Hi, I'd like you to start on a corded robot cleaner for public pools. Swimming clubs and town pools have 25 and 50 m basins and only the night to clean them, and small cleaners can't get round in time. It has to drive itself over floor, slopes and walls, scrub, and filter the water on board. Each pass should take a strip at least 600 mm wide at 13 m/min or more, with 500 l/min through the filter, dirt held down to 100 microns, and room for 6 litres of it. Pools go down to 5 m, so IP68. The water is chlorinated and the machine dries in the sun on the deck.

It must go through a gate and sit on a trolley: at most 950 mm wide, 500 long and 300 high. Keep it under 23 kg without the cable. Two people lift it out at the pool's edge, so there must be somewhere for four hands to hold, with 130 N up at each. Staff should be able to empty the filter without tools. The poolside supply and floating cable are settled: 29 V DC, isolated, 200 W, good for 7 A steadily and 14 A for 5 seconds, ending in a six-pin M25 connector.

We expect to sell 2,000 a year. I want the factory cost below €1,300 each, with the tooling spread over five years, so please don't buy tools we can do without. How it's made and by whom is up to you.

---

**What holds it down, and what lets it climb**

On the floor almost any weight works. The wall decides: there the rollers grip only as hard as something presses them on. I use the filter pumps, which blow their water out at the top. At 5 l/s, a jet through about 2,300 mm² leaves at 2.2 m/s and pushes with 5 kg/s × 2.2 m/s = 11 N. Two pumps give 22 N, of which I count on 16. At a friction of 0.6 that grips with 9.6 N, so the robot must weigh less than that under water.

So the hull floods, and foam trims it to an estimated 5.5 N. The four body floats hold about 0.85 litres each. Without them it would weigh nearly 30 N more and could not climb.

Two side floats of 0.21 litres each, cut from foam sheet, are pushed into the side covers above the drives. At 8.3 N a litre they lift 2 × 0.21 × 8.3 = 3.5 N. Without them the robot would weigh 9 N, all that the rollers grip with at 500 l/min, and would slip.

**Two narrow bodies or one wide one**

A strip of 600 mm could come from one wide hull with one pump. That hull's mould has twice the projected area and needs a press with twice the clamping force. One 64 mm throat would also carry all 8.3 l/s, at twice the speed and about four times the pressure loss.

I take two bodies, each with a hood 370 mm wide and its own pump, drive and filter. The left half is the right one turned 180 degrees about the vertical, so one set of moulds serves both. This is the choice that the cost aim decides. In return, each hood has a cable well, and the left one is blanked.

The tubs bolt to a 3 mm plate of 316 between them. Steel plates across the seam join the hoods.

**Turning four rollers with two sealed shafts**

A motor for each roller would need four motors and four sealed shafts. Instead each side has one gearmotor and one polyurethane timing belt, toothed on both sides, which turns the front and rear rollers. The robot steers by the difference between the sides.

The gearmotor gives 75 rpm and 1.8 N m, with 4.5 N m at the peak. From 14 teeth to 22 this makes 47.7 rpm, and on 102 mm rollers 15.3 m/min. The rated push is 1.8 × 22/14 ÷ 0.051 = 55 N a side. In water, 27.5 N of load at a friction of 0.6 lets the rollers slip at 16.5 N in all, so the motors don't stall. The rest is for seal drag and wet foam, which are not yet measured.

The belt pulls 81 N rated and 202 N at the peak. Two idlers wrap it round the drive pulley by 134 degrees, or five teeth. The 10 mm shaft has its own bearing 31 mm behind the belt's middle: 202 N × 31 mm ÷ 97 mm³ = 65 MPa.

**An axle 826 mm long**

Each pair of rollers shares a fixed 12 mm axle of 316, held at its ends by the side covers. With nothing in the middle, 50 N there (a quarter of the dry weight) would bend it by 50 × 800³ ÷ (48 × 193,000 × 1,018) = 2.7 mm. A welded fork at the seam holds it.

Each roller has two eight-sided PP cores, an acetal coupler between them and PVA foam sleeves. The eight sides carry the torque. Sealed stainless bearings let the rollers flood.

**Keeping the motors dry and cool**

Motors and board sit in one box a side, of glass-filled PP with 3.5 mm walls. At 5 m the water presses with 0.05 MPa. Over a roof 77 mm wide, held at its edges, that makes 0.05 × 77² ÷ (2 × 3.5²) = 12 MPa. The lid squeezes a 4 mm O-ring by 25%, under 18 screws at most 49 mm apart.

Plastic insulates, so heat needs a metal way out. A turned 316 head lies on the pump motor's face, holds two lip seals and stands through the roof into the stream. The gearmotor's seal housing passes the end wall in the same way.

The propeller has a pitch of 60 mm. At 2,800 rpm and without slip it would move 2.8 m/s × 2,790 mm² = 7.8 l/s, against the 4.2 l/s that each side needs.

Twelve vanes alone would leave openings nearly 15 mm wide in the outlet, which pass a child's finger. So three rings cross six vanes and leave gaps of 5.4 mm at their foot, 18 mm above the blades. The controller also stops the pump within a second of its leaving the water.

**Dirt in from below**

Water enters through flapped slots in each bottom lid and leaves the dirt in a bag of 70 micron cloth. The bags hold 2 × 299 × 199 × 56 mm = 6.7 litres. Two quarter-turn latches hold each lid. The lid is dished, so that they lie no lower than its belly, 18 mm above the floor.

**Moulds where they pay, laser where they don't**

At 4,000 or more a year of each, hulls, boxes, pulleys and latches are injection moulded, with 0.6 to 1 degree of draft on most walls and ribs. Hoods, tubs and covers are ASA, for the sun. Steel plates and brackets are laser-cut 316, which needs no dies and stands chlorinated water. Only the flap strips, at 16,000 a year, get a stamping die. Seal housings and pump heads are turned. Belts, bearings, seals, motors and plugs are bought.

**Power and leads**

Cleaning takes 1.6 A for each pump and 1 A for each drive: 5.3 A with the electronics, or 154 W. Reversing both tracks takes 9.1 A for a moment. The socket sits in the right well over a 3 mm steel disc, which takes the cable's pull. One lead runs to the right box, and the other crosses the middle plate to the left.

**Building and opening it**

The boxes are filled, shut and tested with air first. The tubs are bolted to the middle plate, and forks, boxes and side plates follow. The joined hoods go on from above and are screwed from below. Then come axles, rollers, belts, covers and filters.

The covers hold the axles' ends, so the belts are tensioned with the covers on. The idlers' carrier is pulled down and its nuts are tightened through the filter hatch. To take a belt off, slacken these nuts first. The outlet's three screws are undone from outside.

**Check against the brief**

- Size: met, at 846 × 452 × 264 mm over bumpers, rollers and outlets, against 950 × 500 × 300.
- Mass: not shown yet. The estimate is about 20.7 kg of the 23 allowed, without the brushes; their weight has to be worked out and added.
- Strip: 680 mm over the outer ends of the foam, but missed as an unbroken strip. Gaps of 38, 64 and 38 mm are not scrubbed, and lie alike at front and rear, so passes must overlap. A fixed brush must scrub each gap, and its drag be tested on walls. Its place beside latches and drain flaps, and the stiffness of its bristles, have still to be worked out.
- Speed: met on the floor, at 15.3 m/min without slip against 13; on walls to be tested.
- Flow: to be tested, and the thrust with it, through the outlet's grid.
- Filter: met, at 70 microns and 6.7 litres against 100 and 6, but safe emptying is missed. It opens without tools, but the robot must be tipped up. A rest on the trolley must hold it there, so that it can't fall on the hands at the latches. The rest's height and catch have to be worked out from the trolley's measures, which the buyer must give.
- Walls: to be tested. At just 500 l/min the jets push with 2 × 4.17 kg/s × 1.8 m/s = 15 N, and the rollers grip with 15 × 0.6 = 9 N, against 5.5 N of weight. The 3.5 N between them must cover full bags and the drag of water and brushes. The weight is an estimate, so the trim needs a tank, which must show whether that is enough.
- 5 m and IP68: to be tested.
- Four hands at 130 N: to be tested. At mid-span a handle tube sees 3.4 MPa; the plates across the seam work harder, and their stress has to be worked out before release.
- Chlorine and sun: to be tested, above all on the acetal. If that cracks, pulleys, idlers, end discs, couplers and latches need another plastic.
- Supply: met, at 5.3 A steady and 9.1 A peak, against 7 and 14.
- Driving itself, and a basin in a night: not shown. The steering program isn't in the model yet, and the time with overlapping passes must be reckoned.
- 2,000 a year: not shown. The processes are chosen for it, but the hours on presses, welding and assembly have to be worked out.
- Cost: not costed. Shared moulds and laser-cut steel serve it, but parts, labour and the tools' share over 10,000 robots must be summed against €1,300 before release.

Two more weak spots remain. The drive's H-bridge is cooled only by the board's copper, so a long heavy pull needs a bench test. Above about 100 N of pull the belt's return run goes slack, and the peak is 202 N. So the belt must have more tension or the drive a lower current limit, and tooth jump needs a test.

**A rest on the trolley, brushes in the gaps**

The model below still lacks the trolley's rest, the brushes and the steering program. The rest and the program hold up its release. The brushes can wait only if the buyer accepts overlapping passes.

design.py (build123d, millimetres) builds the pieces and their assembly, and ends with product, the parts list, where each made piece names the folder of its shop programs. Its other words: bodies: what moves as one, the first standing still; joins: how the copies of a body hold; joints: a tree, each at 0 in the pose drawn; stops: copies that meet at the end of a range; couples: gears, screws, belts and cables; followers: pushed along until they touch; rolls: how it runs on the floor; springs: their two ends; cables: drawn only; order: each copy with the way it comes from, and how far; show: about six seconds of the product at work; along: threaded on before the wire is fixed; limbs: a latch, tab or flap that bends as part of its piece; yearly: how many are made in a year; spec: the ratings, loads, sizes and flows of such a product; drives: what moves each axis. Part 1 of 3:

FILE: design.py
"""Twin-body pool cleaner. Each half is one body with its own pump, drive and track; the left half is the right one turned 180 degrees about Z."""

from functools import cache
from math import asin, atan2, cos, degrees, hypot, pi, radians, sin, sqrt, tan

from build123d import *


WALL = 3
DRAFT, RIB_DRAFT, SHUT_OFF = 1, 0.6, 5  # SHUT_OFF: the lean of mould faces that shut on each other
WALL_FILLET, RIB_FILLET, BOSS_FILLET = 1.5, 1.2, 1  # in the inside corners of mouldings
PILOT = {2.9: 2.3, 3.5: 2.8, 4.2: 3.4}  # for thread-forming screws
CLEAR = {2.9: 3.2, 3: 3.4, 3.5: 3.9, 4: 4.5, 4.2: 4.6, 5: 5.5}
BOSS = {2.9: 6.5, 3.5: 8, 4.2: 9}

# Shell
SHELL_W, ARCH_R, CROWN_Z = 370, 218, 205
ARCH_Z = CROWN_Z - ARCH_R
SKIRT_Y, RIM_Z = 158, 126
PUMP_X = 184
HUMP_Z, HUMP_R = 230, 345
HUMP_END, HUMP_END_LEAN = 135, 49  # from the pump's axis at the top, and the flank's angle from upright
HUMP_CORNER, HUMP_CORNER_LEAN = 113, 31
HUMP_NOSE, HUMP_NOSE_LEAN, NOSE_R = 108, 17, 330
DOME_D, DOME_Z, DOME_LEAN = 92, 234, 50
WELL_X, WELL_D, WELL_TILT = 56, 68, 28
WELL_FLOOR, WELL_HOLE = (61, 0, 202), 26.5
WELL_PLATE_D, WELL_PLATE_T, WELL_SCREW_R, WELL_SCREW_ANGLES = 52, 2.5, 21.5, (15, 135, 255)
BACKING_T = 3  # the steel disc under each well, which takes the pull of the cable
VENT_X, VENT_W, VENT_L, VENT_T, VENT_Z = 114, 34, 38, 2, 228.4
VENT_PITCH, VENT_HOLE = (20, 24), 4
GATE_RELIEF = (10, 0.8)  # width and depth of the room for the gate marks of vent plate and visors
TOP_SCREWS = [(x, s * y) for x, y in ((80, 119), (186, 132), (280, 119)) for s in (1, -1)]  # a driver passes between tub and sleeves, or between two sleeves

# Visor
VISOR_WALL, VISOR_SEAM = 2.5, 0.8
VISOR_BACK, VISOR_SLOPE = (67, 223.4), 20  # y and z of its upper edge
SEAT_BACK, SEAT_SLOPE = (74, 206), 26
VISOR_HALF, VISOR_SWEEP, VISOR_SIDE_LEAN = 96, 42, 28
VISOR_NOSE, VISOR_NOSE_LEAN = 99, 28
VISOR_SCREWS, VISOR_BOSS_Z = [(-50, 88), (50, 88)], 195

# Outlet
OUTLET_D, OUTLET_BORE, OUTLET_RIM, OUTLET_TOP = 70, 64, 24, 30
OUTLET_FLANGE_D, OUTLET_FLANGE_H, OUTLET_SCREW_R = 86, 8.5, 39.2
VANES, VANE_T, VANE_FOOT, VANE_HUB_D = 6, 2, 10, 11
RINGS, RING_T, RING_PITCH = 3, 1.2, 7.075  # they cross the vanes and leave 5.4 mm at the foot, too narrow for a child's finger
THROAT_L = 28
OUTLET_SEAT, OUTLET_POCKET, OUTLET_GRIP = 5, 6.2, 9  # its screws are sunk in the flange and undone from outside, to clear the propeller

# Handles
HANDLE_Y, HANDLE_Z, HANDLE_LEAN = 185, 219, 42
TUBE_D, TUBE_WALL = 40, 2
ELBOW_X, ELBOW_D, ELBOW_WALL = 243, 63, 3
ELBOW_MOUTH_D, ELBOW_NOSE, ELBOW_RUN, ELBOW_BEND, ELBOW_LEG = 45, 11, 30, 46, 77.5
ELBOW_SOCKET, ELBOW_BOLT_PITCH, ELBOW_FLOOR, ELBOW_BULKHEAD = 26, 28, 3, 13  # the bulkhead shuts the air in
ELBOW_LIP, ELBOW_RIB = (1.4, 2), 3.7  # the stepped seam round the air chamber, width and height, and the walls that close the chamber
SEAM_PLAY = 0.25  # beside and under the lip, for the cement; the pegs locate the halves
NUT_BAR = (52, 12, 5)
STAY_T, STAY_D, STAY_NECK = 3, 54, 28
COLLAR_D, COLLAR_WALL, COLLAR_L = 44.45, 2.1, 16  # 1 3/4 inch tube
SEAM_T, SEAM_FROM, SEAM_TO, SEAM_HALF = 2, 31.5, 43.5, (54, 72)  # it lies on the arch between two angles from the crown
SEAM_SCREWS = [(34, 34.3), (56, 34.3), (56, 41)]  # x and angle

# Tub
MIDDLE_T = 3
TUB_X0, TUB_X1 = MIDDLE_T / 2, 357
TUB_MID = (TUB_X0 + TUB_X1) / 2
FLOOR_Z, KNEE, SHOULDER_Z = 26, (113, 72), 124
TUB_SLOPE = degrees(atan2(SHOULDER_Z - KNEE[1], SKIRT_Y - KNEE[0]))
LIP_T, LIP_H = 1.8, 4
HATCH, HATCH_R = (302, 202), 16
TOWER_BORE = 9
TUB_BOLTS = [(s * y, z) for y, z in ((88, 42), (122, 110)) for s in (1, -1)]
DRAIN_Z, DRAIN_W, DRAIN_H = 47, 48, 16
LINK_AT, LINK_HOLE = (88, 158), 30
MIDDLE_WINDOW = [(70, 42), (102, 112)]  # between the tubs' end walls; it sets the weight in water

# Rollers
AXLE_Y, AXLE_Z, AXLE_D, JOURNAL_D, AXLE_HALF = 175, 51, 12, 10, 413
AXLE_PLAY = 0.03  # ground bar f7, on which the bearings slide
SLEEVE_D, SLEEVE_WALL, SLEEVE_L, SLEEVE_X = 102, 18, 135, (32, 205)
DISC_X, DISC_T, FLANGE_D = 13, 4, 78
CORE_L, CORE_FLATS, CORE_BORE, CORE_R = 169.5, 66, 58, 5
SPIGOT_L, CORE_SCREW_AT = 18, 9
CORE_MOUTH = 1.1  # a chamfer that leads the spigot in and clears the fillet at its root
COUPLER_X, COUPLER_D, COUPLER_T = DISC_X + DISC_T + CORE_L, 72, 3
PULLEY_X = COUPLER_X + COUPLER_T + CORE_L
PULLEY_WEB, PULLEY_FACE, FLANGE_RIM = 3.5, 24, 6
FLANGE_X, FLANGE_SCREW_R = PULLEY_X + PULLEY_WEB + PULLEY_FACE, 22.5
DISC_BEARING, PULLEY_BEARING, SHAFT_BEARING = (12, 17.1, 28, 8), (10, 15.1, 26, 8), (10, 13.8, 22, 6)  # 6001, 6000 and 6900: bore, inner ring, outside, width
SPACER_D, SPACER_L = 14, 10
ROLLER_FLOAT = (59, 21.5, CORE_L - 2 * SPIGOT_L - 1)  # foam in each core: outside, wall, length
FLOOD_D, FLOOD_R, FLOOD_ANGLES = 7, 22.5, (30, 150, 270)  # holes by which a roller fills and vents
FORK_HALF, FORK_T, FORK_EYE_D, FORK_BUSH_D, FORK_BUSH_L, FORK_TIE_D = 10, 2, 28, 16, 22, 10
FORK_PLATE, FORK_UP, FORK_SCREWS, FORK_TIE = (120, 30, 2), 49, (25, 48), (156, 98)  # FORK_UP: along the sloping wall from the knee

# Track: timing belt T10 x 1010, toothed on both sides
PITCH, TOOTH_H, TOOTH_TIP, TOOTH_ROOT, CORD_DEPTH = 10, 2.5, 3.5, 5.3, 0.93
TRACK_W, TRACK_L = 21, 1010
TRACK_X = PULLEY_X + PULLEY_WEB + (PULLEY_FACE - TRACK_W) / 2
ROLLER_TEETH, DRIVE_TEETH, IDLER_TEETH = 22, 14, 16
DRIVE_Z, IDLER_Y, IDLER_Z, IDLER_L = 136, 65, 104.9, 23
PIN_D, PIN_L, PIN_SUNK, PIN_TAP = 12, 26, 1, (11, 14)  # the idler's pin, the room for its weld, and the depths of its M5 thread and hole
CARRIER_T, CARRIER_BOLTS, CARRIER_TRAVEL = 3, [(45, 72), (-45, 72)], (2, 4)  # it slides up to take the track off and down to tension it

# Side plate and side cover; outlines are y and z
PLATE_X = TUB_X1 + WALL
POST_X = 383
COVER_X, COVER_TILT, COVER_WAIST, COVER_HEM = 410, 4, (134, 97), (58, 24)  # COVER_X: its face at the waist
ARM_X0, ARM_X1, ARM_D, ARM_ROOT = 400, 419, 52, (78, 78)
BUMPER_D, BUMPER_H, BUMPER_STEM, BUMPER_AT = 20, 3.9, 8, (128, 64)
COVER_SCREWS = [(s * y, z) for y, z in ((53, 185), (137, 139), (66, 140), (46, 40)) for s in (1, -1)] + [(0, 72)]
COVER_DRAINS, COVER_DRAIN_D = [(88, 158), (-88, 158)], 11
RAY_CENTRE, RAY_END, RAY_W, RAY_DEPTH = 20, 168, 5, 0.8
RAYS = [(0, 100), (14, 100), (-14, 100), (40, 117), (-40, 117)]  # angle and start

# Motor box and what is in it
BOX_L, BOX_W, BOX_R, BOX_WALL = 318, 84, 9, 3.5
BOX_X1 = TUB_MID + BOX_L / 2
BOX_Z, BOX_STEP_X, BOX_LOW_Z, BOX_TOP_Z = 100, 146, 144, 188
BRIM, BRIM_T, RIDGE = 14, 4.5, (6.5, 5.8)  # RIDGE: width and height of the brim over the groove
GROOVE_AT, GROOVE_W, GROOVE_H, GROOVE_R, GASKET_D = -2.4, 5.2, 3, 1, 4  # GROOVE_AT: its inner edge, from the box's outer face; the O-ring is squeezed 25%
POUCH, POUCH_AT, POUCH_GRIP = (44, 26, 12), (52, 16), 8
LID_PITCH, LID_OUT, LID_BOSS_H, LID_RIB = 49, 9.5, 13, (2.8, 6.5)  # LID_OUT: from the box's wall to the screws
LID_END_Y, LID_XS = 24, [TUB_MID + LID_PITCH * k for k in range(-3, 4)]
LID_SCREWS = [(x, s * (BOX_W / 2 + LID_OUT)) for x in LID_XS for s in (1, -1)] + [(TUB_MID + e * (BOX_L / 2 + LID_OUT), s * LID_END_Y) for e in (1, -1) for s in (1, -1)]
BOX_FEET = [(TUB_MID + e * 169, s * 66) for e in (1, -1) for s in (1, -1)]
PORT_X, PORT_Y, PORT_D, PLUG_H, PLUG_L = 42, 19, 16, 19, 30
BOARD_X, BOARD_Z, BOARD, BOARD_HOLES = 102, 127.6, (84, 68, 1.6), (76, 60)
PUMP_D, PUMP_L, PUMP_Z, PUMP_EAR_T, PUMP_BOLTS = 62, 71, 174, 6, 55
PUMP_SEAL, PUMP_PILOT = (8, 19, 7), 7
HEAD_D, HEAD_T, HEAD_NECK, HEAD_CONE, HEAD_LIP = 60, 6, (40, 16), (26, 24), 2  # the pump head: its flange; diameter and height of its neck and of its top
HEAD_RING, HEAD_GROOVE, HEAD_PLAY = (36, 2.5), (36.2, 3.4, 10.2), 0.2  # the groove's diameter, width and height
PROP_Z, PROP_D, PROP_HUB_D, PROP_H, PROP_PITCH, BLADE_T = 208, 61, 13, 20, 60, 2.4
PROP_SHAFT, PROP_FLAT = 6, 2.4
GEAR_X, GEAR_SIDE, GEAR_L, GEAR_RATIO = BOX_X1 - 4.4, 60, 40, 40
MOTOR_D, MOTOR_L, GEAR_BOLT_R = 56, 64, 20
SHAFT_D, SHAFT_FLAT, SHAFT_END_X, SHAFT_LEAD = 10, 4, 386, 2.5  # SHAFT_LEAD: the slopes that lead the seals on
SHAFT_PLAY = 0.03  # the drive shaft is ground f7, so that its bearing slides on by hand
GLAND_D, GLAND_T, NOSE_D, NOSE_X = 60, 8, 30, 361
GLAND_SPIGOT = (48, BOX_X1 - GEAR_X)  # it passes the wall and bears on the gearbox, so that the screws clamp metal and the heat reaches the water
DRIVE_SEAL, GLAND_RING = (10, 22, 6), (50, 2)
GUARD_Z, GUARD_T, GUARD_L, GUARD_FLAT, GUARD_EDGE = 89.5, 2.5, 296, 58, (132, 112)
GUARD_SCREWS, MESH = [(TUB_MID + e * 112, s * LID_END_Y) for e in (1, -1) for s in (1, -1)], (16, 18, 3.5)
# Trim: flooded, it weighs 5.5 N in fresh water, against 15 N or more of thrust, so that it sinks and still climbs.
FLOAT_X, FLOAT_Y, FLOAT_Z, FLOAT = 221, 81, 179.5, (244, 60, 66)
FLOAT_TOP, FLOAT_SLOPE = 16, 27  # the width of its flat top, and the slope of its shoulders under the arch
FLOAT_BOSSES, FLOAT_ROOF, FLOAT_WEB, FLOAT_RIB = (170, 272), 198, 6, 18  # x of each boss, and z of the roof over it
SIDE_FLOAT_X, SIDE_FLOAT_HALF, SIDE_FLOAT_Z, SIDE_FLOAT_ARCH, SIDE_FLOAT_BORE = (363, 398), 78, 150, 33, 11.4  # SIDE_FLOAT_ARCH: its radius over the drive pulley

# Bottom lid, bag and latches
HATCH_LAP, HATCH_PLAY, UPSTAND_H, UPSTAND_T = 6, 1, 14, 2.6
BELLY_Z, TRAY = 18, (264, 186)  # the lid is dished, so that the latches lie no lower than its belly
SLOT, SLOT_AT, CHIMNEY_H = (104, 18), (44, 52), 10
FLAP, STRIP, STRIP_PITCH, FLAP_HINGE = (120, 42, 1.5), (120, 10, 1.5), 50, 19
BAG_T, BAG_H, BAG_FOOT = 0.6, 57, 1.1  # BAG_FOOT: the cloth ends above the fillet round the upstand
HEM_CORD, REBATE = 3, 3.4  # the rebate round the hatch traps the cord
HOOP_D, HOOP_SPAN, HOOP_Y, HOOP_R = 3, 276, 84, 12
LATCH_X, LATCH_REACH, LATCH_W, LATCH_TAIL = 167, 28, 15.6, (11, 7)  # LATCH_X: from the tub's middle
LATCH_H, LATCH_WEB, LATCH_RAMP, LATCH_STOP = FLOOR_Z - BELLY_Z, 2.2, (5, 1.2), (2.6, 22, 7)
DETENT_H, DETENT_FLANK = 0.7, 40  # four ridges on the hub click into the tub, shut and open: 11 N at the finger
PIVOT, PIVOT_HEAD, INSERT = (7, 5, 7), (11, 2.7), (6, 8)  # DIN 923 M5: the shoulder's diameter and length, and the thread's length


def slope(angle):
    return tan(radians(angle))


def outline(points, radius=0):
    with BuildSketch() as sketch:
        Polygon(*points, align=None)
        if radius:
            fillet(sketch.vertices(), radius)
    return sketch.face() if sketch.face().normal_at().Z > 0 else -sketch.face()


def mirrored(half):
    """A full outline from its right half."""
    return [*half, *((-x, y) for x, y in reversed(half) if x)]


def rounded(length, width, radius, at=(0, 0)):
    with BuildSketch() as sketch:
        with Locations(at):
            RectangleRounded(length, width, radius) if radius else Rectangle(length, width)
    return sketch.face()


def octagon(flats, radius):
    with BuildSketch() as sketch:
        RegularPolygon(flats / 2, 8, major_radius=False, rotation=22.5)
        fillet(sketch.vertices(), radius)
    return sketch.face()


def drafted(face, z0, z1, draft=DRAFT):
    """The face at z0, narrowing toward z1."""
    with BuildPart() as part:
        extrude(face, amount=abs(z1 - z0), taper=draft)
    return Pos(Z=z0) * (part.part if z1 > z0 else part.part.mirror(Plane.XY))


def pocket(face, z0, z1, radius=RIB_FILLET, draft=RIB_DRAFT):
    """A cored room, open at z0, with a fillet round its floor at z1."""
    with BuildPart() as part:
        add(drafted(face, z0, z1, draft))
        fillet(part.faces().sort_by(Axis.Z)[-1 if z1 > z0 else 0].edges(), radius)
    return part.part


def turned(points):
    """A profile of radii and heights, revolved about Z."""
    with BuildPart() as part:
        with BuildSketch(Plane.XZ):
            Polygon(*points, align=None)
        revolve(axis=Axis.Z)
    return part.part


def post(d, z0, z1, draft=0):
    """A round of diameter d at z0 that narrows toward z1, or widens if the draft is negative."""
    return turned([(0, z0), (d / 2, z0), (d / 2 - abs(z1 - z0) * slope(draft), z1), (0, z1)])


def pilot(screw, z0, z1):
    """A cored hole for a thread-forming screw, open at z0."""
    return post(PILOT[screw] + 0.1, z0, z1, RIB_DRAFT)


def notches(shape):
    """The edges where two faces meet in a sharp inside corner."""
    first, found = {}, []
    for face in shape.faces():
        for edge in face.edges():
            normal = face.normal_at(edge @ 0.5)
            if edge in first and normal.cross(edge % 0.5).dot(first[edge]) > 0.1 and normal.get_angle(first[edge]) > 30:
                found.append(edge)
            first[edge] = normal
    return ShapeList(found)


def bar(face, x0, x1):
    """A section of y and z, run along X."""
    return Solid.extrude(Plane.YZ.offset(x0) * face, (x1 - x0, 0, 0))


def facet(point, heading, lean, inset=0):
    """The plane through a point that faces a heading and leans back from upright, set in by a wall."""
    normal = Vector(cos(radians(heading)) * cos(radians(lean)), sin(radians(heading)) * cos(radians(lean)), sin(radians(lean)))
    return Plane(Vector(point) - normal * inset, z_dir=normal)


def nose(y, z, lean, inset):
    """The wide cone that bows the front of hump and visor."""
    radius = NOSE_R - inset / cos(radians(lean))
    return Pos(Y=y - NOSE_R) * post(2 * (radius + 80 * slope(lean)), z - 80, z + 20, lean)


def on_arch(x, angle, height=0):
    """A place on the shell's arch, with Z pointing out of it."""
    return Pos(x, 0, ARCH_Z) * Rot(X=-angle) * Pos(Z=ARCH_R + height)


def on_slope(x, end, height=0):
    """A place on the tub's sloping wall, level with the fork, with Z pointing out of it."""
    return Pos(x, end * KNEE[0], KNEE[1]) * Rot(Z=90 - 90 * end) * Rot(X=TUB_SLOPE) * Pos(Y=FORK_UP) * Rot(X=180) * Pos(Z=height)


def on_wall(x, end, z, height=0):
    """A place on the tub's lower wall, with Z pointing out of it and Y up."""
    return Pos(x, end * (KNEE[0] - (KNEE[1] - z) * slope(DRAFT)), z) * Rot(Z=90 + 90 * end) * Rot(X=90 + DRAFT) * Pos(Z=height)


def across(x, y=0, z=0):
    """A place with Z along the rollers, X along the travel and Y up."""
    return Plane((x, y, z), x_dir=(0, 1, 0), z_dir=(1, 0, 0)).location


def ring_of(radius, angles, z=0):
    return [Pos(radius * cos(radians(a)), radius * sin(radians(a)), z) for a in angles]


ENDS = (1, -1)  # rear, front
FLIP = Rot(X=180)
THIRDS, CORNERS = (90, 210, 330), (45, 135, 225, 315)
WELL = Pos(WELL_FLOOR) * Rot(Y=-WELL_TILT)
VISORS = [Pos(X=PUMP_X) * Rot(Z=turn) for turn in (0, 180)]
ELBOWS = [Pos(ELBOW_X, end * HANDLE_Y, HANDLE_Z) * Rot(X=90 - end * HANDLE_LEAN) for end in ENDS]
ELBOW_FOOT = Pos(ELBOW_RUN + ELBOW_BEND, -ELBOW_LEG) * Rot(X=-90)  # Z points up the leg
ELBOW_BOLTS = [ELBOW_FOOT * Pos(X=s * ELBOW_BOLT_PITCH / 2) for s in ENDS]
SEAM_BOLTS = [on_arch(x, end * angle) for end in ENDS for x, angle in SEAM_SCREWS]
FORK_BOLTS = [on_slope(x, end) for end in ENDS for x in FORK_SCREWS]
OUTLET_BOLTS = [Pos(X=PUMP_X) * at for at in ring_of(OUTLET_SCREW_R, THIRDS, DOME_Z)]
WELL_BOLTS = [WELL * at for at in ring_of(WELL_SCREW_R, WELL_SCREW_ANGLES)]


def arch(inset, low=RIM_Z, draft=DRAFT):
    """The shell's section, from the height low up."""
    half = SKIRT_Y - inset
    with BuildSketch() as sketch:
        Polygon(*mirrored([(half + (RIM_Z - low) * slope(draft), low), (half - 90 * slope(draft), RIM_Z + 90)]), align=None)
        with Locations((0, ARCH_Z)):
            Circle(ARCH_R - inset, mode=Mode.INTERSECT)
        fillet(sketch.vertices().group_by(Axis.Y)[-1], 4.5 - inset)
    return sketch.face()


def visor_seat(inset):
    """What is taken off the hump for a visor."""
    back_lean = degrees(atan2(SEAT_BACK[0] - VISOR_BACK[0], VISOR_BACK[1] - SEAT_BACK[1]))
    with BuildPart() as seat:
        with Locations((0, 100, 205)):
            Box(320, 100, 90)
        split(bisect_by=facet((0, *SEAT_BACK), 90, back_lean, inset), keep=Keep.TOP)
        split(bisect_by=facet((0, *SEAT_BACK), 90, 90 - SEAT_SLOPE, inset), keep=Keep.TOP)
        fillet(seat.edges().filter_by(Axis.X).sort_by_distance((0, *SEAT_BACK))[0], WALL_FILLET + inset)
    return seat.part


def hump(inset):
    with BuildPart() as part:
        with BuildSketch(Plane.YZ):
            with Locations((0, HUMP_Z - HUMP_R)):
                Circle(HUMP_R - inset)
            with Locations((0, ARCH_Z)):
                Circle(ARCH_R - inset - 6, mode=Mode.SUBTRACT)
            with Locations((0, HUMP_Z)):
                Rectangle(2 * SKIRT_Y, 170, mode=Mode.INTERSECT)
        extrude(amount=SHELL_W, both=True)
        for heading in (0, 180):
            split(bisect_by=facet(Vector(HUMP_END, 0, HUMP_Z).rotate(Axis.Z, heading), heading, HUMP_END_LEAN, inset), keep=Keep.BOTTOM)
            add(Rot(Z=heading) * nose(HUMP_NOSE, HUMP_Z, HUMP_NOSE_LEAN, inset), mode=Mode.INTERSECT)
        for heading in CORNERS:
            split(bisect_by=facet(Vector(HUMP_CORNER, 0, HUMP_Z).rotate(Axis.Z, heading), heading, HUMP_CORNER_LEAN, inset), keep=Keep.BOTTOM)
        buried = lambda p: hypot(p.Y, p.Z - ARCH_Z) < ARCH_R - inset - 5
        crown = lambda p: hypot(p.Y, p.Z - HUMP_Z + HUMP_R) > HUMP_R - inset - 0.01
        fillet([e for e in part.edges() if not buried(e @ 0.5) and not crown(e @ 0.5)], 30 - inset)
        fillet([e for e in part.edges() if crown(e @ 0.5)], 7 - inset)
    return part.part


@cache
def shell_body(inset):
    """The shell as one solid, or the room in it behind a wall of that thickness."""
    past = 1 if inset else 0
    with BuildPart() as part:
        add(bar(arch(inset, RIM_Z - past), -80, SHELL_W + 80))
        with Locations((PUMP_X, 0)):
            add(hump(inset))
        on_skin = lambda p: abs(hypot(p.Y, p.Z - ARCH_Z) - ARCH_R + inset) < 0.01
        fillet([e for e in part.edges() if on_skin(e @ 0.5) and 0 < (e @ 0.5).X < SHELL_W and (e @ 0.5).Z > 150], 12 + inset)
        split(bisect_by=Plane.YZ.offset(-past), keep=Keep.TOP)
        split(bisect_by=Plane.YZ.offset(SHELL_W + past), keep=Keep.BOTTOM)
        with Locations((PUMP_X, 0)):
            add(post(DOME_D - 2 * inset * slope(45 - DOME_LEAN / 2), DOME_Z - inset, DOME_Z - 15, -DOME_LEAN))
        with Locations(*(at * ELBOW_FOOT for at in ELBOWS)):
            add(post(ELBOW_D - 2 * inset * slope(22.5), -inset, -inset - 9, -45))
        with Locations(*VISORS):
            add(visor_seat(inset), mode=Mode.SUBTRACT)
        with Locations(*(at * Pos(xy) for at in VISORS for xy in VISOR_SCREWS)):
            add(post(BOSS[3.5] + 0.6 + 2 * inset, VISOR_BOSS_Z - inset, HUMP_Z - 15, -2), mode=Mode.SUBTRACT)
        well = Pos(X=WELL_X) * post(WELL_D + 2 * inset, HUMP_Z + 2, 170, 4)
        add(well.split(Plane(WELL).offset(-inset)), mode=Mode.SUBTRACT)
        add(drafted(rounded(VENT_W + 0.6 + 2 * inset, VENT_L + 0.6 + 2 * inset, 4.3 + inset, (VENT_X, 0)), HUMP_Z + 1, VENT_Z - inset, 2), mode=Mode.SUBTRACT)
    return part.part


def make_shell(drilled=True):
    floats = [(x, end * FLOAT_Y) for x in FLOAT_BOSSES for end in ENDS]
    with BuildPart() as posts:
        with Locations(*TOP_SCREWS):
            add(post(BOSS[4.2], RIM_Z, CROWN_Z, -RIB_DRAFT))
        with Locations(*floats):
            add(post(BOSS[4.2], FLOAT_Z - FLOAT_WEB, HUMP_Z, -RIB_DRAFT))
            add(drafted(rounded(FLOAT_RIB, 2.4, 0), CROWN_Z, FLOAT_Z, RIB_DRAFT))
        add(shell_body(WALL / 2), mode=Mode.INTERSECT)
    with BuildPart() as part:
        add(shell_body(0))
        add(shell_body(WALL), mode=Mode.SUBTRACT)
        near = lambda edge, spots, reach: any(hypot((edge @ 0.5).X - x, (edge @ 0.5).Y - y) < reach for x, y in spots)
        in_well = lambda edge: near(edge, [(WELL_X, 0)], WELL_D / 2 + WALL)
        sockets = [(PUMP_X + x, end * y) for x, y in VISOR_SCREWS for end in ENDS]
        at_vent = lambda edge: near(edge, [(VENT_X, 0)], VENT_L) and not edge.is_closed
        fillet([edge for edge in notches(part.part) if not (in_well(edge) or at_vent(edge) or near(edge, sockets, BOSS[3.5]))], WALL_FILLET)
        add(posts.part)
        with Locations(*OUTLET_BOLTS):
            add(post(BOSS[2.9], -OUTLET_GRIP - 1.5, -1, -RIB_DRAFT))
        bosses = [*TOP_SCREWS, *floats, *sockets, *((at.position.X, at.position.Y) for at in OUTLET_BOLTS)]
        roots = [edge for edge in notches(part.part) if near(edge, bosses, FLOAT_RIB / 2 + 1) or in_well(edge)]
        fillet([edge for edge in roots if abs(edge.center().Z - VISOR_BOSS_Z) > 0.01], BOSS_FILLET)
        with Locations(*OUTLET_BOLTS):
            add(pilot(2.9, 0, -OUTLET_GRIP), mode=Mode.SUBTRACT)
        for x, y in TOP_SCREWS:
            add(Pos(x, y) * pilot(4.2, RIM_Z, ARCH_Z + sqrt((ARCH_R - WALL) ** 2 - y ** 2) - 1.5), mode=Mode.SUBTRACT)
        with Locations(*floats):
            add(pilot(4.2, FLOAT_Z - FLOAT_WEB, FLOAT_ROOF), mode=Mode.SUBTRACT)
        with Locations((PUMP_X, 0)):
            add(post(OUTLET_D + 0.3, DOME_Z - 5, DOME_Z + 1), mode=Mode.SUBTRACT)
        add(Pos(X=VENT_X) * post(GATE_RELIEF[0], VENT_Z, VENT_Z - GATE_RELIEF[1], 45), mode=Mode.SUBTRACT)
        with Locations(*VISORS):
            add(drafted(rounded(GATE_RELIEF[0], 4, 1, (0, VISOR_BACK[0] + VISOR_SEAM - GATE_RELIEF[1] + 2)), VISOR_BACK[1] + 1, VISOR_BACK[1] - VISOR_WALL), mode=Mode.SUBTRACT)
        with Locations(*(at * Pos(xy) for at in VISORS for xy in VISOR_SCREWS)):
            add(post(CLEAR[3.5], VISOR_BOSS_Z - 4, VISOR_BOSS_Z + 1), mode=Mode.SUBTRACT)
        with Locations((VENT_X, 0)), GridLocations(*VENT_PITCH, 2, 2):
            add(post(VENT_HOLE, VENT_Z - 4, VENT_Z + 1), mode=Mode.SUBTRACT)
        with BuildSketch(Plane.XY.offset(WELL_FLOOR[2])):
            with Locations((WELL_FLOOR[0], 0)):
                Ellipse(WELL_HOLE / 2 * cos(radians(WELL_TILT)) + 1.5, WELL_HOLE / 2)
        extrude(amount=18, both=True, mode=Mode.SUBTRACT)
        for at, d in SHELL_HOLES if drilled else ():
            add(at * post(d, 1, -WALL - 2), mode=Mode.SUBTRACT)
    return part.part


SHELL_HOLES = [*((at, CLEAR[5]) for at in SEAM_BOLTS + [e * b for e in ELBOWS for b in ELBOW_BOLTS]), *((at, CLEAR[3]) for at in WELL_BOLTS)]


@cache
def visor_body(inset):
    y, z = VISOR_BACK
    with BuildPart() as part:
        with Locations((0, 95, 205)):
            Box(280, 80, 70)
        split(bisect_by=facet((0, y, z), 90, 90 - VISOR_SLOPE, inset), keep=Keep.BOTTOM)
        for side in ENDS:
            split(bisect_by=facet((side * VISOR_HALF, y, z), 90 - side * (90 - VISOR_SWEEP), VISOR_SIDE_LEAN, inset), keep=Keep.BOTTOM)
        add(nose(VISOR_NOSE, z, VISOR_NOSE_LEAN, inset), mode=Mode.INTERSECT)
        fillet([e for e in part.edges() if e.bounding_box().size.Z > 25 and e.center().Y > 90], 28 - inset)
        fillet([e for e in part.faces().sort_by(Axis.Z)[-1].edges() if e.center().Y > 56], 3.2 - inset)
    return part.part


def make_visor():
    with BuildPart() as part:
        add(visor_body(0))
        add(visor_body(VISOR_WALL), mode=Mode.SUBTRACT)
        add(visor_seat(0), mode=Mode.INTERSECT)
        split(bisect_by=facet((0, VISOR_BACK[0] + VISOR_SEAM, 0), 90, 0), keep=Keep.TOP)
        for x, y in VISOR_SCREWS:
            under = VISOR_BACK[1] - (y - VISOR_BACK[0]) * slope(VISOR_SLOPE) - VISOR_WALL
            add(Pos(x, y) * post(BOSS[3.5], VISOR_BOSS_Z, HUMP_Z, -RIB_DRAFT) & visor_body(VISOR_WALL / 2))
            add(Pos(x, y) * pilot(3.5, VISOR_BOSS_Z, under - 0.5), mode=Mode.SUBTRACT)
    return part.part


def sector(r0, r1, angle, web):
    """The opening between two spokes of a width web, centred on X."""
    with BuildSketch() as sketch:
        Circle(r1)
        Circle(r0, mode=Mode.SUBTRACT)
        for side in ENDS:
            way = Vector(0, -side).rotate(Axis.Z, side * angle / 2)
            split(bisect_by=Plane(way * web / 2, z_dir=way), keep=Keep.TOP)
    return sketch.face() if sketch.face().normal_at().Z > 0 else -sketch.face()


def make_outlet():
    r, bore, rim = OUTLET_D / 2, OUTLET_BORE / 2, OUTLET_FLANGE_D / 2
    with BuildPart() as part:
        with BuildSketch(Plane.XZ) as section:
            Polygon((0, VANE_FOOT), (bore, VANE_FOOT), (bore + 0.4, -THROAT_L), (r - 0.4, -THROAT_L), (r, 0), (rim, 0), (rim, 2), (rim - 0.3, OUTLET_FLANGE_H), (r + 0.2, OUTLET_FLANGE_H),
                    (r - 0.2, OUTLET_RIM), (bore + 0.1, OUTLET_RIM), (VANE_HUB_D / 2, OUTLET_TOP), (0, OUTLET_TOP), align=None)
            fillet(section.vertices().filter_by(lambda v: v.X > r + 1 and v.Y > 3), 2)
        revolve(axis=Axis.Z)
        with PolarLocations(0, VANES, start_angle=180 / VANES):
            for k in range(RINGS + 1):
                start = VANE_HUB_D / 2 - 0.4 + k * RING_PITCH
                add(drafted(sector(start, start + RING_PITCH - RING_T, 360 / VANES, VANE_T - 0.5), OUTLET_TOP + 1, VANE_FOOT - 1, RIB_DRAFT), mode=Mode.SUBTRACT)
        add(post(VANE_HUB_D - 5.5, OUTLET_TOP, VANE_FOOT, RIB_DRAFT), mode=Mode.SUBTRACT)
        with PolarLocations(0, 3, start_angle=THIRDS[0] + 60):
            add(drafted(sector(r + 1, rim - 2.4, 120, OUTLET_POCKET + 4), 0, OUTLET_FLANGE_H - 2.5), mode=Mode.SUBTRACT)
        with PolarLocations(OUTLET_SCREW_R, 3, start_angle=THIRDS[0]):
            add(drafted(rounded(2 * OUTLET_POCKET, OUTLET_POCKET + 0.2, OUTLET_POCKET / 2, (OUTLET_POCKET / 2 - 0.1, 0)), OUTLET_FLANGE_H, OUTLET_SEAT), mode=Mode.SUBTRACT)
            add(post(CLEAR[2.9], 0, OUTLET_SEAT), mode=Mode.SUBTRACT)
    return part.part


def make_vent_plate():
    with BuildPart() as part:
        add(drafted(rounded(VENT_W, VENT_L, 4), 0, VENT_T, 3))
        with GridLocations(*VENT_PITCH, 2, 2):
            Hole(VENT_HOLE / 2)
    return part.part


SOCKET_THREAD = 25  # M25 x 1.5


def make_well_plate():
    with BuildPart() as part:
        add(post(WELL_PLATE_D, 0, WELL_PLATE_T, 3))
        Hole(SOCKET_THREAD / 2 + 0.2)
        with Locations(*ring_of(WELL_SCREW_R, WELL_SCREW_ANGLES)):
            Hole(CLEAR[3] / 2)
    return part.part


def make_well_backing():
    with BuildPart() as part:
        add(post(WELL_PLATE_D, 0, BACKING_T))
        Hole(SOCKET_THREAD / 2 + 0.2)
        with Locations(*ring_of(WELL_SCREW_R, WELL_SCREW_ANGLES)):
            Hole(1.5)
    return part.part


def elbow_body(inset):
    """Half an elbow, above its seam: the mouth at the origin, the foot toward -Y."""
    r, nose_lean = ELBOW_D / 2 - inset, atan2((ELBOW_D - ELBOW_MOUTH_D) / 2, ELBOW_NOSE)
    with BuildPart() as part:
        with BuildSketch():
            Polygon((0, 0), (ELBOW_RUN, 0), (ELBOW_RUN, r), (ELBOW_NOSE + inset * tan(nose_lean / 2), r), (0, ELBOW_MOUTH_D / 2 - inset / cos(nose_lean)), align=None)
        revolve(axis=Axis.X, revolution_arc=180)
        revolve(part.faces().sort_by(Axis.X)[-1], Axis((ELBOW_RUN, -ELBOW_BEND, 0), (0, 0, -1)), 90)
        extrude(part.faces().sort_by(Axis.Y)[0], amount=ELBOW_LEG - ELBOW_BEND, dir=(0, -1, 0))
    return part.part


ELBOW_PEGS = [(ELBOW_RUN + 14, 8), (ELBOW_RUN + ELBOW_BEND + 10, -40)]


def elbow_half(pegs):
    leg_x, floor_y = ELBOW_RUN + ELBOW_BEND, ELBOW_FLOOR - ELBOW_LEG
    with BuildPart() as room:
        add(elbow_body(ELBOW_WALL))
        split(bisect_by=facet((0, floor_y, 0), 90, -RIB_DRAFT), keep=Keep.TOP)
        split(bisect_by=facet((WALL + 1, 0, 0), 0, -RIB_DRAFT), keep=Keep.TOP)
        for x, thick in ((ELBOW_SOCKET - 7, 2.2), (ELBOW_SOCKET - 0.3 + ELBOW_RIB / 2, ELBOW_RIB)):
            add(drafted(rounded(thick, 70, 0, (x, 0)), ELBOW_D / 2, 0, RIB_DRAFT), mode=Mode.SUBTRACT)
        for side in ENDS:
            add(drafted(rounded(2.2, 2 * ELBOW_BULKHEAD, 0, (leg_x + side * 6, floor_y)), ELBOW_D / 2, 0, RIB_DRAFT), mode=Mode.SUBTRACT)
        add(drafted(rounded(70, ELBOW_RIB, 0, (leg_x, floor_y + ELBOW_BULKHEAD)), ELBOW_D / 2, 0, RIB_DRAFT), mode=Mode.SUBTRACT)
        with Locations(*ELBOW_PEGS):
            add(post(6, 0, ELBOW_D / 2, -RIB_DRAFT), mode=Mode.SUBTRACT)
        chamber = room.solids().sort_by(SortBy.VOLUME)[-1].faces().sort_by(Axis.Z)[0].outer_wire()
        seam = room.faces().filter_by(Plane.XY).edges()
        fillet([edge for edge in room.faces().filter_by(GeomType.PLANE).edges() if edge not in seam], RIB_FILLET)
    rim = lambda out: Face(chamber.offset_2d(out, Kind.INTERSECTION))
    with BuildPart() as part:
        add(elbow_body(0))
        add(room.part, mode=Mode.SUBTRACT)
        if pegs:
            extrude(rim(ELBOW_LIP[0]) - Face(chamber), amount=ELBOW_LIP[1], dir=(0, 0, -1))
        else:
            extrude(rim(ELBOW_LIP[0] + SEAM_PLAY) - rim(-0.5), amount=ELBOW_LIP[1] + SEAM_PLAY, dir=(0, 0, 1), mode=Mode.SUBTRACT)
        add(across(-1) * post(TUBE_D + 0.1, 0, ELBOW_SOCKET - 3), mode=Mode.SUBTRACT)
        add(drafted(rounded(20, NUT_BAR[2] + 0.5, 0, (leg_x, floor_y + NUT_BAR[2] / 2 + 0.25)), 0, NUT_BAR[1] / 2 + 0.2, RIB_DRAFT), mode=Mode.SUBTRACT)
        with Locations(*ELBOW_BOLTS):
            add(post(CLEAR[5], -1, ELBOW_FLOOR + 1), mode=Mode.SUBTRACT)
        with Locations(*ELBOW_PEGS):
            if pegs:
                add(turned([(0, 0), (1.5, 0), (1.45, -2.5), (1, -3), (0, -3)]))
            else:
                add(post(3.1, 0, 22, RIB_DRAFT), mode=Mode.SUBTRACT)
    return part.part


def make_pegged_elbow():
    return elbow_half(True)


def make_bored_elbow():
    with BuildPart() as part:
        add(elbow_half(False).mirror(Plane.XY))
    return part.part


def make_nut_bar():
    with BuildPart() as part:
        Box(*NUT_BAR, align=(Align.CENTER, Align.CENTER, Align.MIN))
        with GridLocations(ELBOW_BOLT_PITCH, 1, 2, 1):
            Hole(2.5)
    return part.part


def make_tube(d, wall, length):
    with BuildPart() as part:
        with BuildSketch():
            Circle(d / 2)
            Circle(d / 2 - wall, mode=Mode.SUBTRACT)
        extrude(amount=length)
    return part.part


TUBE_L = ELBOW_X + ELBOW_SOCKET - 0.5 - STAY_T / 2
STAY_ANGLE, STAY_REACH = degrees(atan2(HANDLE_Y, HANDLE_Z - ARCH_Z)), hypot(HANDLE_Y, HANDLE_Z - ARCH_Z)


def make_handle_tube():
    return make_tube(TUBE_D, TUBE_WALL, TUBE_L)


def make_collar():
    return make_tube(COLLAR_D, COLLAR_WALL, COLLAR_L)


def make_stay():
    with BuildPart() as part:
        with BuildSketch() as sketch:
            Circle(STAY_D / 2)
            Rectangle(STAY_NECK, 90, align=(Align.CENTER, Align.MAX))
            with Locations((0, -STAY_REACH)):
                Circle(ARCH_R + SEAM_T, mode=Mode.SUBTRACT)
            fillet(sketch.vertices().filter_by(lambda v: -30 < v.Y < -10), 12)
        extrude(amount=STAY_T)
    return part.part


SEAM_MID = (SEAM_FROM + SEAM_TO) / 2


def seam_blank():
    """The seam plate's outline and holes, laid flat on its neutral line; Y runs down the arch."""
    run = lambda angle: radians(angle - SEAM_MID) * (ARCH_R + SEAM_T / 2)
    face = outline(mirrored([(SEAM_HALF[0], run(SEAM_FROM)), (SEAM_HALF[1], run(SEAM_FROM) + 20), (SEAM_HALF[1], run(SEAM_TO))]), 5)
    return face, [(side * x, run(angle)) for x, angle in SEAM_SCREWS for side in ENDS]


def make_seam_plate():
    with BuildPart() as part:
        with BuildSketch(Plane.YZ):
            with Locations((0, -ARCH_R)):
                Circle(ARCH_R + SEAM_T)
                Circle(ARCH_R, mode=Mode.SUBTRACT)
        extrude(amount=SEAM_HALF[1] + 1, both=True)
        extrude(seam_blank()[0], amount=8, both=True, mode=Mode.INTERSECT)
        with Locations(*(Pos(side * x, 0, -ARCH_R) * Rot(X=SEAM_MID - angle) * Pos(Z=ARCH_R) for x, angle in SEAM_SCREWS for side in ENDS)):
            Cylinder(CLEAR[5] / 2, 10, mode=Mode.SUBTRACT)
    return part.part


def tub_section(inset, top=RIM_Z):
    """The tub's outline across its width, set in by a wall."""
    bend = inset * slope((90 - TUB_SLOPE) / 2)
    foot = KNEE[0] - (KNEE[1] - FLOOR_Z) * slope(DRAFT)
    edge = SKIRT_Y - inset * (WALL + 0.2 + LIP_T) / WALL
    edge_z = KNEE[1] + bend + (edge - KNEE[0] + inset) * slope(TUB_SLOPE)
    return mirrored([(foot - inset, FLOOR_Z + inset), (KNEE[0] - inset, KNEE[1] + bend), (edge, edge_z), (edge + (top - edge_z) * slope(DRAFT) * bool(inset), top)])


def end_wall(z):
    """The thickness of the tub's end walls at a height."""
    return WALL + (RIM_Z - z) * slope(RIB_DRAFT)


@cache
def tub_body(inset):
    with BuildPart() as part:
        add(bar(outline(tub_section(inset, RIM_Z + (LIP_H + 1) * bool(inset))), TUB_X0, TUB_X1))
        fillet(part.edges().filter_by(Axis.X).filter_by(lambda e: e.center().Z < KNEE[1] + 5), 4.5 - inset)
        if inset:
            split(bisect_by=facet((TUB_X0 + inset, 0, RIM_Z), 0, RIB_DRAFT), keep=Keep.TOP)
            split(bisect_by=facet((TUB_X1 - inset, 0, RIM_Z), 180, RIB_DRAFT), keep=Keep.TOP)
        for spots, top in ((TOP_SCREWS, RIM_Z), (BOX_FEET, BOX_Z)):
            with Locations(*spots):
                add(post(TOWER_BORE + 1.8 * inset, top - WALL + inset, FLOOR_Z - 1, -RIB_DRAFT), mode=Mode.SUBTRACT)
    return part.part


LATCHES = [Pos(X=TUB_MID) * Rot(Z=turn) * Pos(-LATCH_X, 0, FLOOR_Z) for turn in (0, 180)]
DRAINS = [on_wall(TUB_MID, end, DRAIN_Z) for end in ENDS]
STRIP_SCREWS = [Pos(k * STRIP_PITCH, FLAP_HINGE) for k in (-1, 0, 1)]


def carrier_slots():
    """The carrier's bolts slide in these, in side plate and tub. Drawn in y and z."""
    up, down = CARRIER_TRAVEL
    with BuildSketch() as sketch:
        with Locations(*((y, z + (up - down) / 2) for y, z in CARRIER_BOLTS)):
            SlotCenterToCenter(up + down, CLEAR[5], rotation=90)
    return sketch.faces()


def bolt_holes(end):
    """Through the tub's outer (1) or inner (-1) end wall."""
    holes = [across(TUB_X1 if end > 0 else TUB_X0, y, z) * post(CLEAR[5], end, -end * (end_wall(z) + 0.2)) for y, z in TUB_BOLTS]
    slots = [bar(slot, TUB_X1 - end_wall(slot.center().Y) - 0.2, TUB_X1 + 1) for slot in carrier_slots()]
    return holes + slots if end > 0 else holes


def drain_holes(end):
    """Two windows and three screw holes in the tub's rear or front wall."""
    drain = on_wall(TUB_MID, end, DRAIN_Z)
    square = lambda at: Pos((drain * at).position) * Rot(X=-90 * end)
    return [*(square(Pos(X=side * (DRAIN_W / 2 + 3))) * drafted(rounded(DRAIN_W, DRAIN_H, 4), 1, -WALL - 0.3, 2) for side in ENDS),
            *(square(at) * post(CLEAR[3] + 0.2, 1, -WALL - 0.3) for at in STRIP_SCREWS)]


def hatch_plan(out):
    return rounded(HATCH[0] + 2 * out, HATCH[1] + 2 * out, HATCH_R + out, (TUB_MID, 0))


def detent(reach, play=0):
    """A cross of ridges on z = 0."""
    tip = 0.2 + play
    ridge = bar(outline(mirrored([(tip + DETENT_H / slope(DETENT_FLANK), 0), (tip, DETENT_H)])), PIVOT[0] / 2 + 0.8 - 6 * play, reach)
    return [Rot(Z=turn) * ridge for turn in (0, 90, 180, 270)]


def make_tub(drilled=True):
    with BuildPart() as part:
        add(tub_body(0))
        for end in ENDS:
            add(drafted(rounded(TUB_X1 - TUB_X0, 5, 0, (TUB_MID, end * (SKIRT_Y - WALL - 0.2 - 2.5))), RIM_Z, RIM_Z + LIP_H))
        add(tub_body(WALL), mode=Mode.SUBTRACT)
        seats = (RIM_Z, RIM_Z - WALL, BOX_Z - WALL)  # of the shell's skirt and of the screws in the towers
        fillet([edge for edge in notches(part.part) if all(abs(edge.center().Z - z) > 0.01 for z in seats)], WALL_FILLET)
        add(pocket(hatch_plan(REBATE + 2.4), FLOOR_Z + 1, FLOOR_Z + REBATE + 2.6, 2, DRAFT))
        fillet(notches(part.part).filter_by_position(Axis.Z, FLOOR_Z, FLOOR_Z + WALL + 0.1), 0.9)
        add(pocket(hatch_plan(REBATE), FLOOR_Z, FLOOR_Z + REBATE, draft=DRAFT), mode=Mode.SUBTRACT)
        add(drafted(hatch_plan(0), FLOOR_Z, FLOOR_Z + REBATE + WALL, 0), mode=Mode.SUBTRACT)
        add(bar(outline(mirrored([(NOSE_D / 2 + 1, DRIVE_Z - NOSE_D / 2 - 2), (NOSE_D / 2 + 4, RIM_Z + 1)])), TUB_X1 - 6, TUB_X1 + 1), mode=Mode.SUBTRACT)
        for spots, top in ((TOP_SCREWS, RIM_Z), (BOX_FEET, BOX_Z)):
            with Locations(*spots):
                add(post(CLEAR[4.2], top - WALL - 1, top + 1), mode=Mode.SUBTRACT)
        for end in ENDS:
            add(bolt_holes(end) + drain_holes(end), mode=Mode.SUBTRACT)
        with Locations(*LATCHES):
            add(post(INSERT[0] + 5, INSERT[1] + 4, 1, -RIB_DRAFT))
            add(drafted(rounded(5, 2.4, 0, (-6, 0)), 1, INSERT[1] + 2))
            add([post(INSERT[0], 0, INSERT[1] + 1.5), *detent(LATCH_W / 2, 0.05)], mode=Mode.SUBTRACT)
            thick, long, high = LATCH_STOP  # the tail stops on its end when shut, the blade on its side when open
            add(drafted(rounded(thick, long, 0, (-(LATCH_W + thick) / 2, (LATCH_TAIL[1] + long) / 2 - 0.1)), 0, -high, RIB_DRAFT))
        if drilled:
            with Locations(*FORK_BOLTS):
                add(post(CLEAR[5], 1, -WALL - 1), mode=Mode.SUBTRACT)
    return part.part


def end_outline(play):
    """The outline of tub and shell together, inside the shell's wall."""
    with BuildSketch() as sketch:
        add(outline(tub_section(0)))
        add(arch(WALL + play, RIM_Z - 1))
    return sketch.face()


def make_middle_plate():
    with BuildPart() as part:
        with BuildSketch():
            add(end_outline(0.4))
            add(outline(mirrored(MIDDLE_WINDOW), 8), mode=Mode.SUBTRACT)
            with Locations(*TUB_BOLTS):
                Circle(CLEAR[5] / 2, mode=Mode.SUBTRACT)
            with Locations(LINK_AT):
                Circle(LINK_HOLE / 2, mode=Mode.SUBTRACT)
        extrude(amount=MIDDLE_T)
    return part.part


def make_side_plate():
    with BuildPart() as part:
        extrude(end_outline(0.4), amount=WALL, dir=(0, 0, 1))
        with Locations(*COVER_SCREWS):
            add(post(BOSS[3.5], POST_X - TUB_X1, WALL, -RIB_DRAFT))
            add(pilot(3.5, POST_X - TUB_X1, WALL), mode=Mode.SUBTRACT)
        with Locations(*TUB_BOLTS):
            Hole(CLEAR[5] / 2)
        extrude(carrier_slots(), amount=WALL, mode=Mode.SUBTRACT)
        with Locations((0, DRIVE_Z)):
            Hole(NOSE_D / 2 + 0.1)
    return part.part


COVER_FACE = Pos(0, COVER_WAIST[1], COVER_X) * Rot(X=-COVER_TILT)  # the cover's Z is the product's X


@cache
def cover_body(inset):
    """The side cover as one solid, or the room in it."""
    with BuildSketch() as side:
        Polygon(*mirrored([COVER_HEM, (COVER_WAIST[0], AXLE_Z), COVER_WAIST, (SKIRT_Y, RIM_Z), (SKIRT_Y, CROWN_Z + 1)]), align=None)
        with Locations((0, ARCH_Z)):
            Circle(ARCH_R, mode=Mode.INTERSECT)
        fillet(side.vertices(), 9)
        if inset:
            offset(amount=-inset)
    with BuildPart() as part:
        add(drafted(side.face(), SHELL_W, COVER_X + 8))
        split(bisect_by=Plane(COVER_FACE).offset(-inset), keep=Keep.BOTTOM)
        fillet(part.faces().sort_by(Axis.Z)[-1].edges(), 4 - inset)
        for end in ENDS:
            with BuildPart(mode=Mode.PRIVATE) as arm:
                with BuildSketch(mode=Mode.PRIVATE) as finger:
                    root, tip = Vector(end * ARM_ROOT[0], ARM_ROOT[1]), Vector(end * AXLE_Y, AXLE_Z)
                    SlotCenterPoint((root + tip) / 2, tip, ARM_D - 2 * inset + 1)
                add(drafted(finger.face(), SHELL_W + 20, ARM_X1 - inset, 2))
                fillet(arm.faces().sort_by(Axis.Z)[-1].edges(), 13 - inset)
            add(arm.part.split(Plane.XY.offset(ARM_X0 - 2 * inset)))
        with Locations(*COVER_SCREWS):
            add(post(7.2 + 1.5 * inset, POST_X + WALL - inset, ARM_X1, -RIB_DRAFT), mode=Mode.SUBTRACT)
    return part.part


def track_window():
    """Where the side cover's rim stands back for the track."""
    return drafted(rounded(500, 200, 0, (0, COVER_WAIST[1] + 8 - 100)), SHELL_W - 1, ARM_X0, 5)

def make_side_cover():
    with BuildPart() as rim:
        add(cover_body(0))
        fillet(notches(rim.part).filter_by(lambda edge: edge.center().Z > ARM_X0 + 1), WALL_FILLET)
        add(cover_body(WALL), mode=Mode.SUBTRACT)
        add(track_window() - [Pos(xy) * post(14, SHELL_W, ARM_X1) for xy in COVER_SCREWS], mode=Mode.SUBTRACT)
    with BuildPart() as part:
        add(rim.part)
        with Locations(*((end * AXLE_Y, AXLE_Z) for end in ENDS)):
            mouth = FLANGE_X + SPACER_L + 0.3
            add(post(JOURNAL_D + 6, mouth, ARM_X1 - 1.5, -RIB_DRAFT))
            fillet(notches(part.part).filter_by_position(Axis.Z, ARM_X1 - WALL - 0.1, ARM_X1 - WALL + 0.1), BOSS_FILLET)
            add(turned([(0, mouth), (JOURNAL_D / 2 + 0.7, mouth), (JOURNAL_D / 2 + 0.27, mouth + 0.6), (JOURNAL_D / 2 + 0.07, ARM_X1 - WALL), (0, ARM_X1 - WALL)]), mode=Mode.SUBTRACT)
        with Locations(*COVER_SCREWS):
            add(post(CLEAR[3.5], POST_X - 1, POST_X + WALL + 1), mode=Mode.SUBTRACT)
        with Locations(*COVER_DRAINS):
            add(post(COVER_DRAIN_D, COVER_X - 10, ARM_X1), mode=Mode.SUBTRACT)
        with Locations(*((end * BUMPER_AT[0], BUMPER_AT[1]) for end in ENDS)):
            add(post(BUMPER_STEM, ARM_X1 - WALL - 1, ARM_X1 + 1), mode=Mode.SUBTRACT)
        for angle, start in RAYS:
            with Locations(COVER_FACE * Pos(Y=RAY_CENTRE - COVER_WAIST[1]) * Rot(Z=angle)):
                add(drafted(rounded(RAY_W + 1, RAY_END - start, RAY_W / 2, (0, (start + RAY_END) / 2)), 0.5, -RAY_DEPTH, 45), mode=Mode.SUBTRACT)
    return part.part


def make_bumper():
    with BuildPart() as part:
        with BuildSketch(Plane.XZ):
            with BuildLine():
                stem = BUMPER_STEM / 2 + 0.1
                side = Polyline((0, BUMPER_H), (0, -8), (stem - 1, -8), (stem + 0.6, -WALL - 1), (stem + 0.6, -WALL), (stem, -WALL), (stem, 0), (BUMPER_D / 2, 0), (BUMPER_D / 2, 0.8))
                TangentArc(side @ 0, side @ 1, tangent=(1, 0))
            make_face()
        revolve(axis=Axis.Z)
    return part.part


def make_fork_plate():
    with BuildPart() as part:
        with BuildSketch():
            RectangleRounded(*FORK_PLATE[:2], 5)
            with Locations(*((side * x, 0) for x in FORK_SCREWS for side in ENDS)):
                Circle(CLEAR[5] / 2, mode=Mode.SUBTRACT)
        extrude(amount=FORK_PLATE[2])
    return part.part


def make_fork_arm():
    """Drawn in y and z about the rear axle."""
    foot = [(on_slope(0, 1, FORK_PLATE[2]) * Pos(Y=side * (FORK_PLATE[1] / 2 - 2))).position for side in ENDS]
    foot = [(p.Y - AXLE_Y, p.Z - AXLE_Z) for p in foot]
    out = Vector(-(foot[0][1] + foot[1][1]), foot[0][0] + foot[1][0]).normalized() * (FORK_EYE_D / 2 - 2)
    with BuildPart() as part:
        with BuildSketch():
            add(outline([foot[0], foot[1], (-out.X, -out.Y), (out.X, out.Y)]))
            Circle(FORK_EYE_D / 2)
            Circle(FORK_BUSH_D / 2 + 0.1, mode=Mode.SUBTRACT)
        extrude(amount=FORK_T)
    return part.part


def make_fork_bush():
    return make_tube(FORK_BUSH_D, (FORK_BUSH_D - AXLE_D - 0.1) / 2, FORK_BUSH_L)


def make_fork_tie():
    return make_tube(FORK_TIE_D, 2, 2 * (FORK_HALF - FORK_T))


AXLE_STEP = FLANGE_X - PULLEY_BEARING[3]


def make_axle():
    r, j = (AXLE_D - AXLE_PLAY) / 2, JOURNAL_D / 2
    half = [(r, AXLE_STEP - 0.3), (r - 0.3, AXLE_STEP), (j, AXLE_STEP), (j, AXLE_HALF - 1), (j - 1, AXLE_HALF), (0, AXLE_HALF)]
    return turned([*((x, -z) for x, z in reversed(half)), *half])


def make_spacer():
    return make_tube(SPACER_D, 1.5, SPACER_L)


def make_sleeve():
    return make_tube(SLEEVE_D, SLEEVE_WALL, SLEEVE_L)


def make_roller_float():
    return make_tube(*ROLLER_FLOAT)


CORE_TAPER = CORE_L * slope(RIB_DRAFT)  # across flats, from the middle to an end


def core_screws(z):
    """Two radial places on opposite flats of a core, with Z pointing out."""
    flat = (CORE_FLATS - CORE_TAPER) / 2 + (CORE_SCREW_AT + 3) * slope(RIB_DRAFT)
    return [Rot(Z=turn) * Pos(0, flat, z) * Rot(X=-90) for turn in (0, 180)]


def make_core(drilled=True):
    with BuildPart() as part:
        for end in (0, CORE_L):
            add(drafted(octagon(CORE_FLATS, CORE_R), CORE_L / 2, end, RIB_DRAFT))
        for end in (0, CORE_L):
            add(drafted(octagon(CORE_BORE + CORE_TAPER, CORE_R - 2), end, CORE_L / 2, RIB_DRAFT), mode=Mode.SUBTRACT)
        chamfer([edge for face in part.faces().filter_by(Plane.XY) for edge in face.inner_wires().edges()], CORE_MOUTH)
        if drilled:
            with Locations(*core_screws(CORE_SCREW_AT)):
                add(post(CLEAR[2.9], 1, -4), mode=Mode.SUBTRACT)
    return part.part


def spigot(z, way, wall=2.6):
    """The eight-sided plug that a core is pushed onto."""
    flats = CORE_BORE + CORE_TAPER + 0.04
    with BuildPart() as part:
        add(drafted(octagon(flats, CORE_R - 1.98), z, z + way * SPIGOT_L, RIB_DRAFT))
        chamfer(part.faces().sort_by(Axis.Z)[-1 if way > 0 else 0].edges(), 0.7)
        add(drafted(octagon(flats - 2 * wall, 2), z + way * SPIGOT_L, z, RIB_DRAFT), mode=Mode.SUBTRACT)
    return part.part


def disc(d, t):
    """A flat round with a rounded rim."""
    with BuildPart() as part:
        Cylinder(d / 2, t, align=(Align.CENTER, Align.CENTER, Align.MIN))
        fillet(part.edges().filter_by(GeomType.CIRCLE), 1.4)
    return part.part


DISC_SHOULDER, SEAT_GRIP, SEAT_BEAD = DISC_T + 1, 0.08, 0.3


def bearing_seat(bearing, shoulder, bead=0):
    """Radii and heights of a bored seat, from its shoulder to its mouth. A bead snaps over the bearing."""
    r, end = (bearing[2] - SEAT_GRIP) / 2, shoulder + bearing[3]
    mouth = [(r, end), (r - bead, end + 0.7), (r - bead, end + 1.3), (r + 0.4, end + 2)] if bead else [(r, end - 0.4), (r + 0.4, end)]
    return [(r, shoulder), *mouth]


def unbored(seat, stock):
    """The seat as it leaves the mould."""
    (r, shoulder), mouth = seat[0], seat[-1][1]
    return [(r - stock - (mouth - shoulder) * slope(DRAFT), shoulder), (r - stock, mouth)] if stock else seat


DISC_SEAT = bearing_seat(DISC_BEARING, DISC_SHOULDER, SEAT_BEAD)
PULLEY_SEAT = bearing_seat(PULLEY_BEARING, PULLEY_WEB + PULLEY_FACE - PULLEY_BEARING[3])


def make_end_disc(stock=0):
    bore, seat, top = DISC_BEARING[0] / 2 + 0.5, DISC_SEAT[0][0], DISC_SEAT[-1][1]
    with BuildPart() as part:
        add(disc(FLANGE_D, DISC_T))
        add(spigot(DISC_T, 1))
        add(post(2 * seat + 4.6, top, DISC_T, -DRAFT))
        fillet(notches(part.part), RIB_FILLET)
        add(turned([(0, 0), (bore, 0), (bore, 3), (seat - 1.5, 3), (seat - 1.5, DISC_SHOULDER), *unbored(DISC_SEAT, stock), (0, top)]), mode=Mode.SUBTRACT)
    return part.part


COUPLER_HOLES = [*core_screws(-CORE_SCREW_AT), *core_screws(COUPLER_T + CORE_SCREW_AT)]


def make_coupler(drilled=True):
    with BuildPart() as part:
        add(disc(COUPLER_D, COUPLER_T))
        add([spigot(0, -1), spigot(COUPLER_T, 1)])
        fillet(notches(part.part), BOSS_FILLET)
        for face, way in ((0, -1), (COUPLER_T, 1)):  # a second wall behind each screw
            end = face + way * (CORE_SCREW_AT + 4)
            with PolarLocations(0, 2):
                add(drafted(rounded(13, 6.4, 0, (0, CORE_BORE / 2 - 4)), face, end, RIB_DRAFT))
                add(drafted(rounded(8, 2.3, 1, (0, CORE_BORE / 2 - 2.8)), end, face, RIB_DRAFT), mode=Mode.SUBTRACT)
        Hole(AXLE_D / 2 + 0.5)
        with PolarLocations(FLOOD_R, 4, start_angle=45):
            add(post(FLOOD_D, 0, COUPLER_T), mode=Mode.SUBTRACT)
        if drilled:
            with Locations(*COUPLER_HOLES):
                add(post(PILOT[2.9], 0, -13), mode=Mode.SUBTRACT)
    return part.part


def pitch_radius(teeth):
    return teeth * PITCH / (2 * pi)


def toothed(teeth, z0, z1):
    """A T10 pulley's rim, with a groove on X."""
    r = pitch_radius(teeth) - CORD_DEPTH
    with BuildPart() as part:
        add(post(2 * r, z0, z1, RIB_DRAFT))
        with PolarLocations(0, teeth):
            groove = outline([(r - 2.95, -2.25), (r + 1, -4.1), (r + 1, 4.1), (r - 2.95, 2.25)])
            add(drafted(groove, z1, z0, RIB_DRAFT), mode=Mode.SUBTRACT)
    return part.part


def dish(t, way):
    """A pulley's flange: a web from z = 0 to t, and a rounded rim that stands out to one side."""
    r, far = FLANGE_D / 2, (FLANGE_RIM if way > 0 else t - FLANGE_RIM)
    back, web = (0, t) if way > 0 else (t, 0)
    with BuildPart() as part:
        with BuildSketch(Plane.XZ) as section:
            Polygon((0, back), (r, back), (r - 0.2, far), (r - 3.2, far), (r - 3.4, web), (0, web), align=None)
            fillet(section.vertices().filter_by(lambda v: v.X > r - 1), 1.5)
        revolve(axis=Axis.Z)
    return part.part
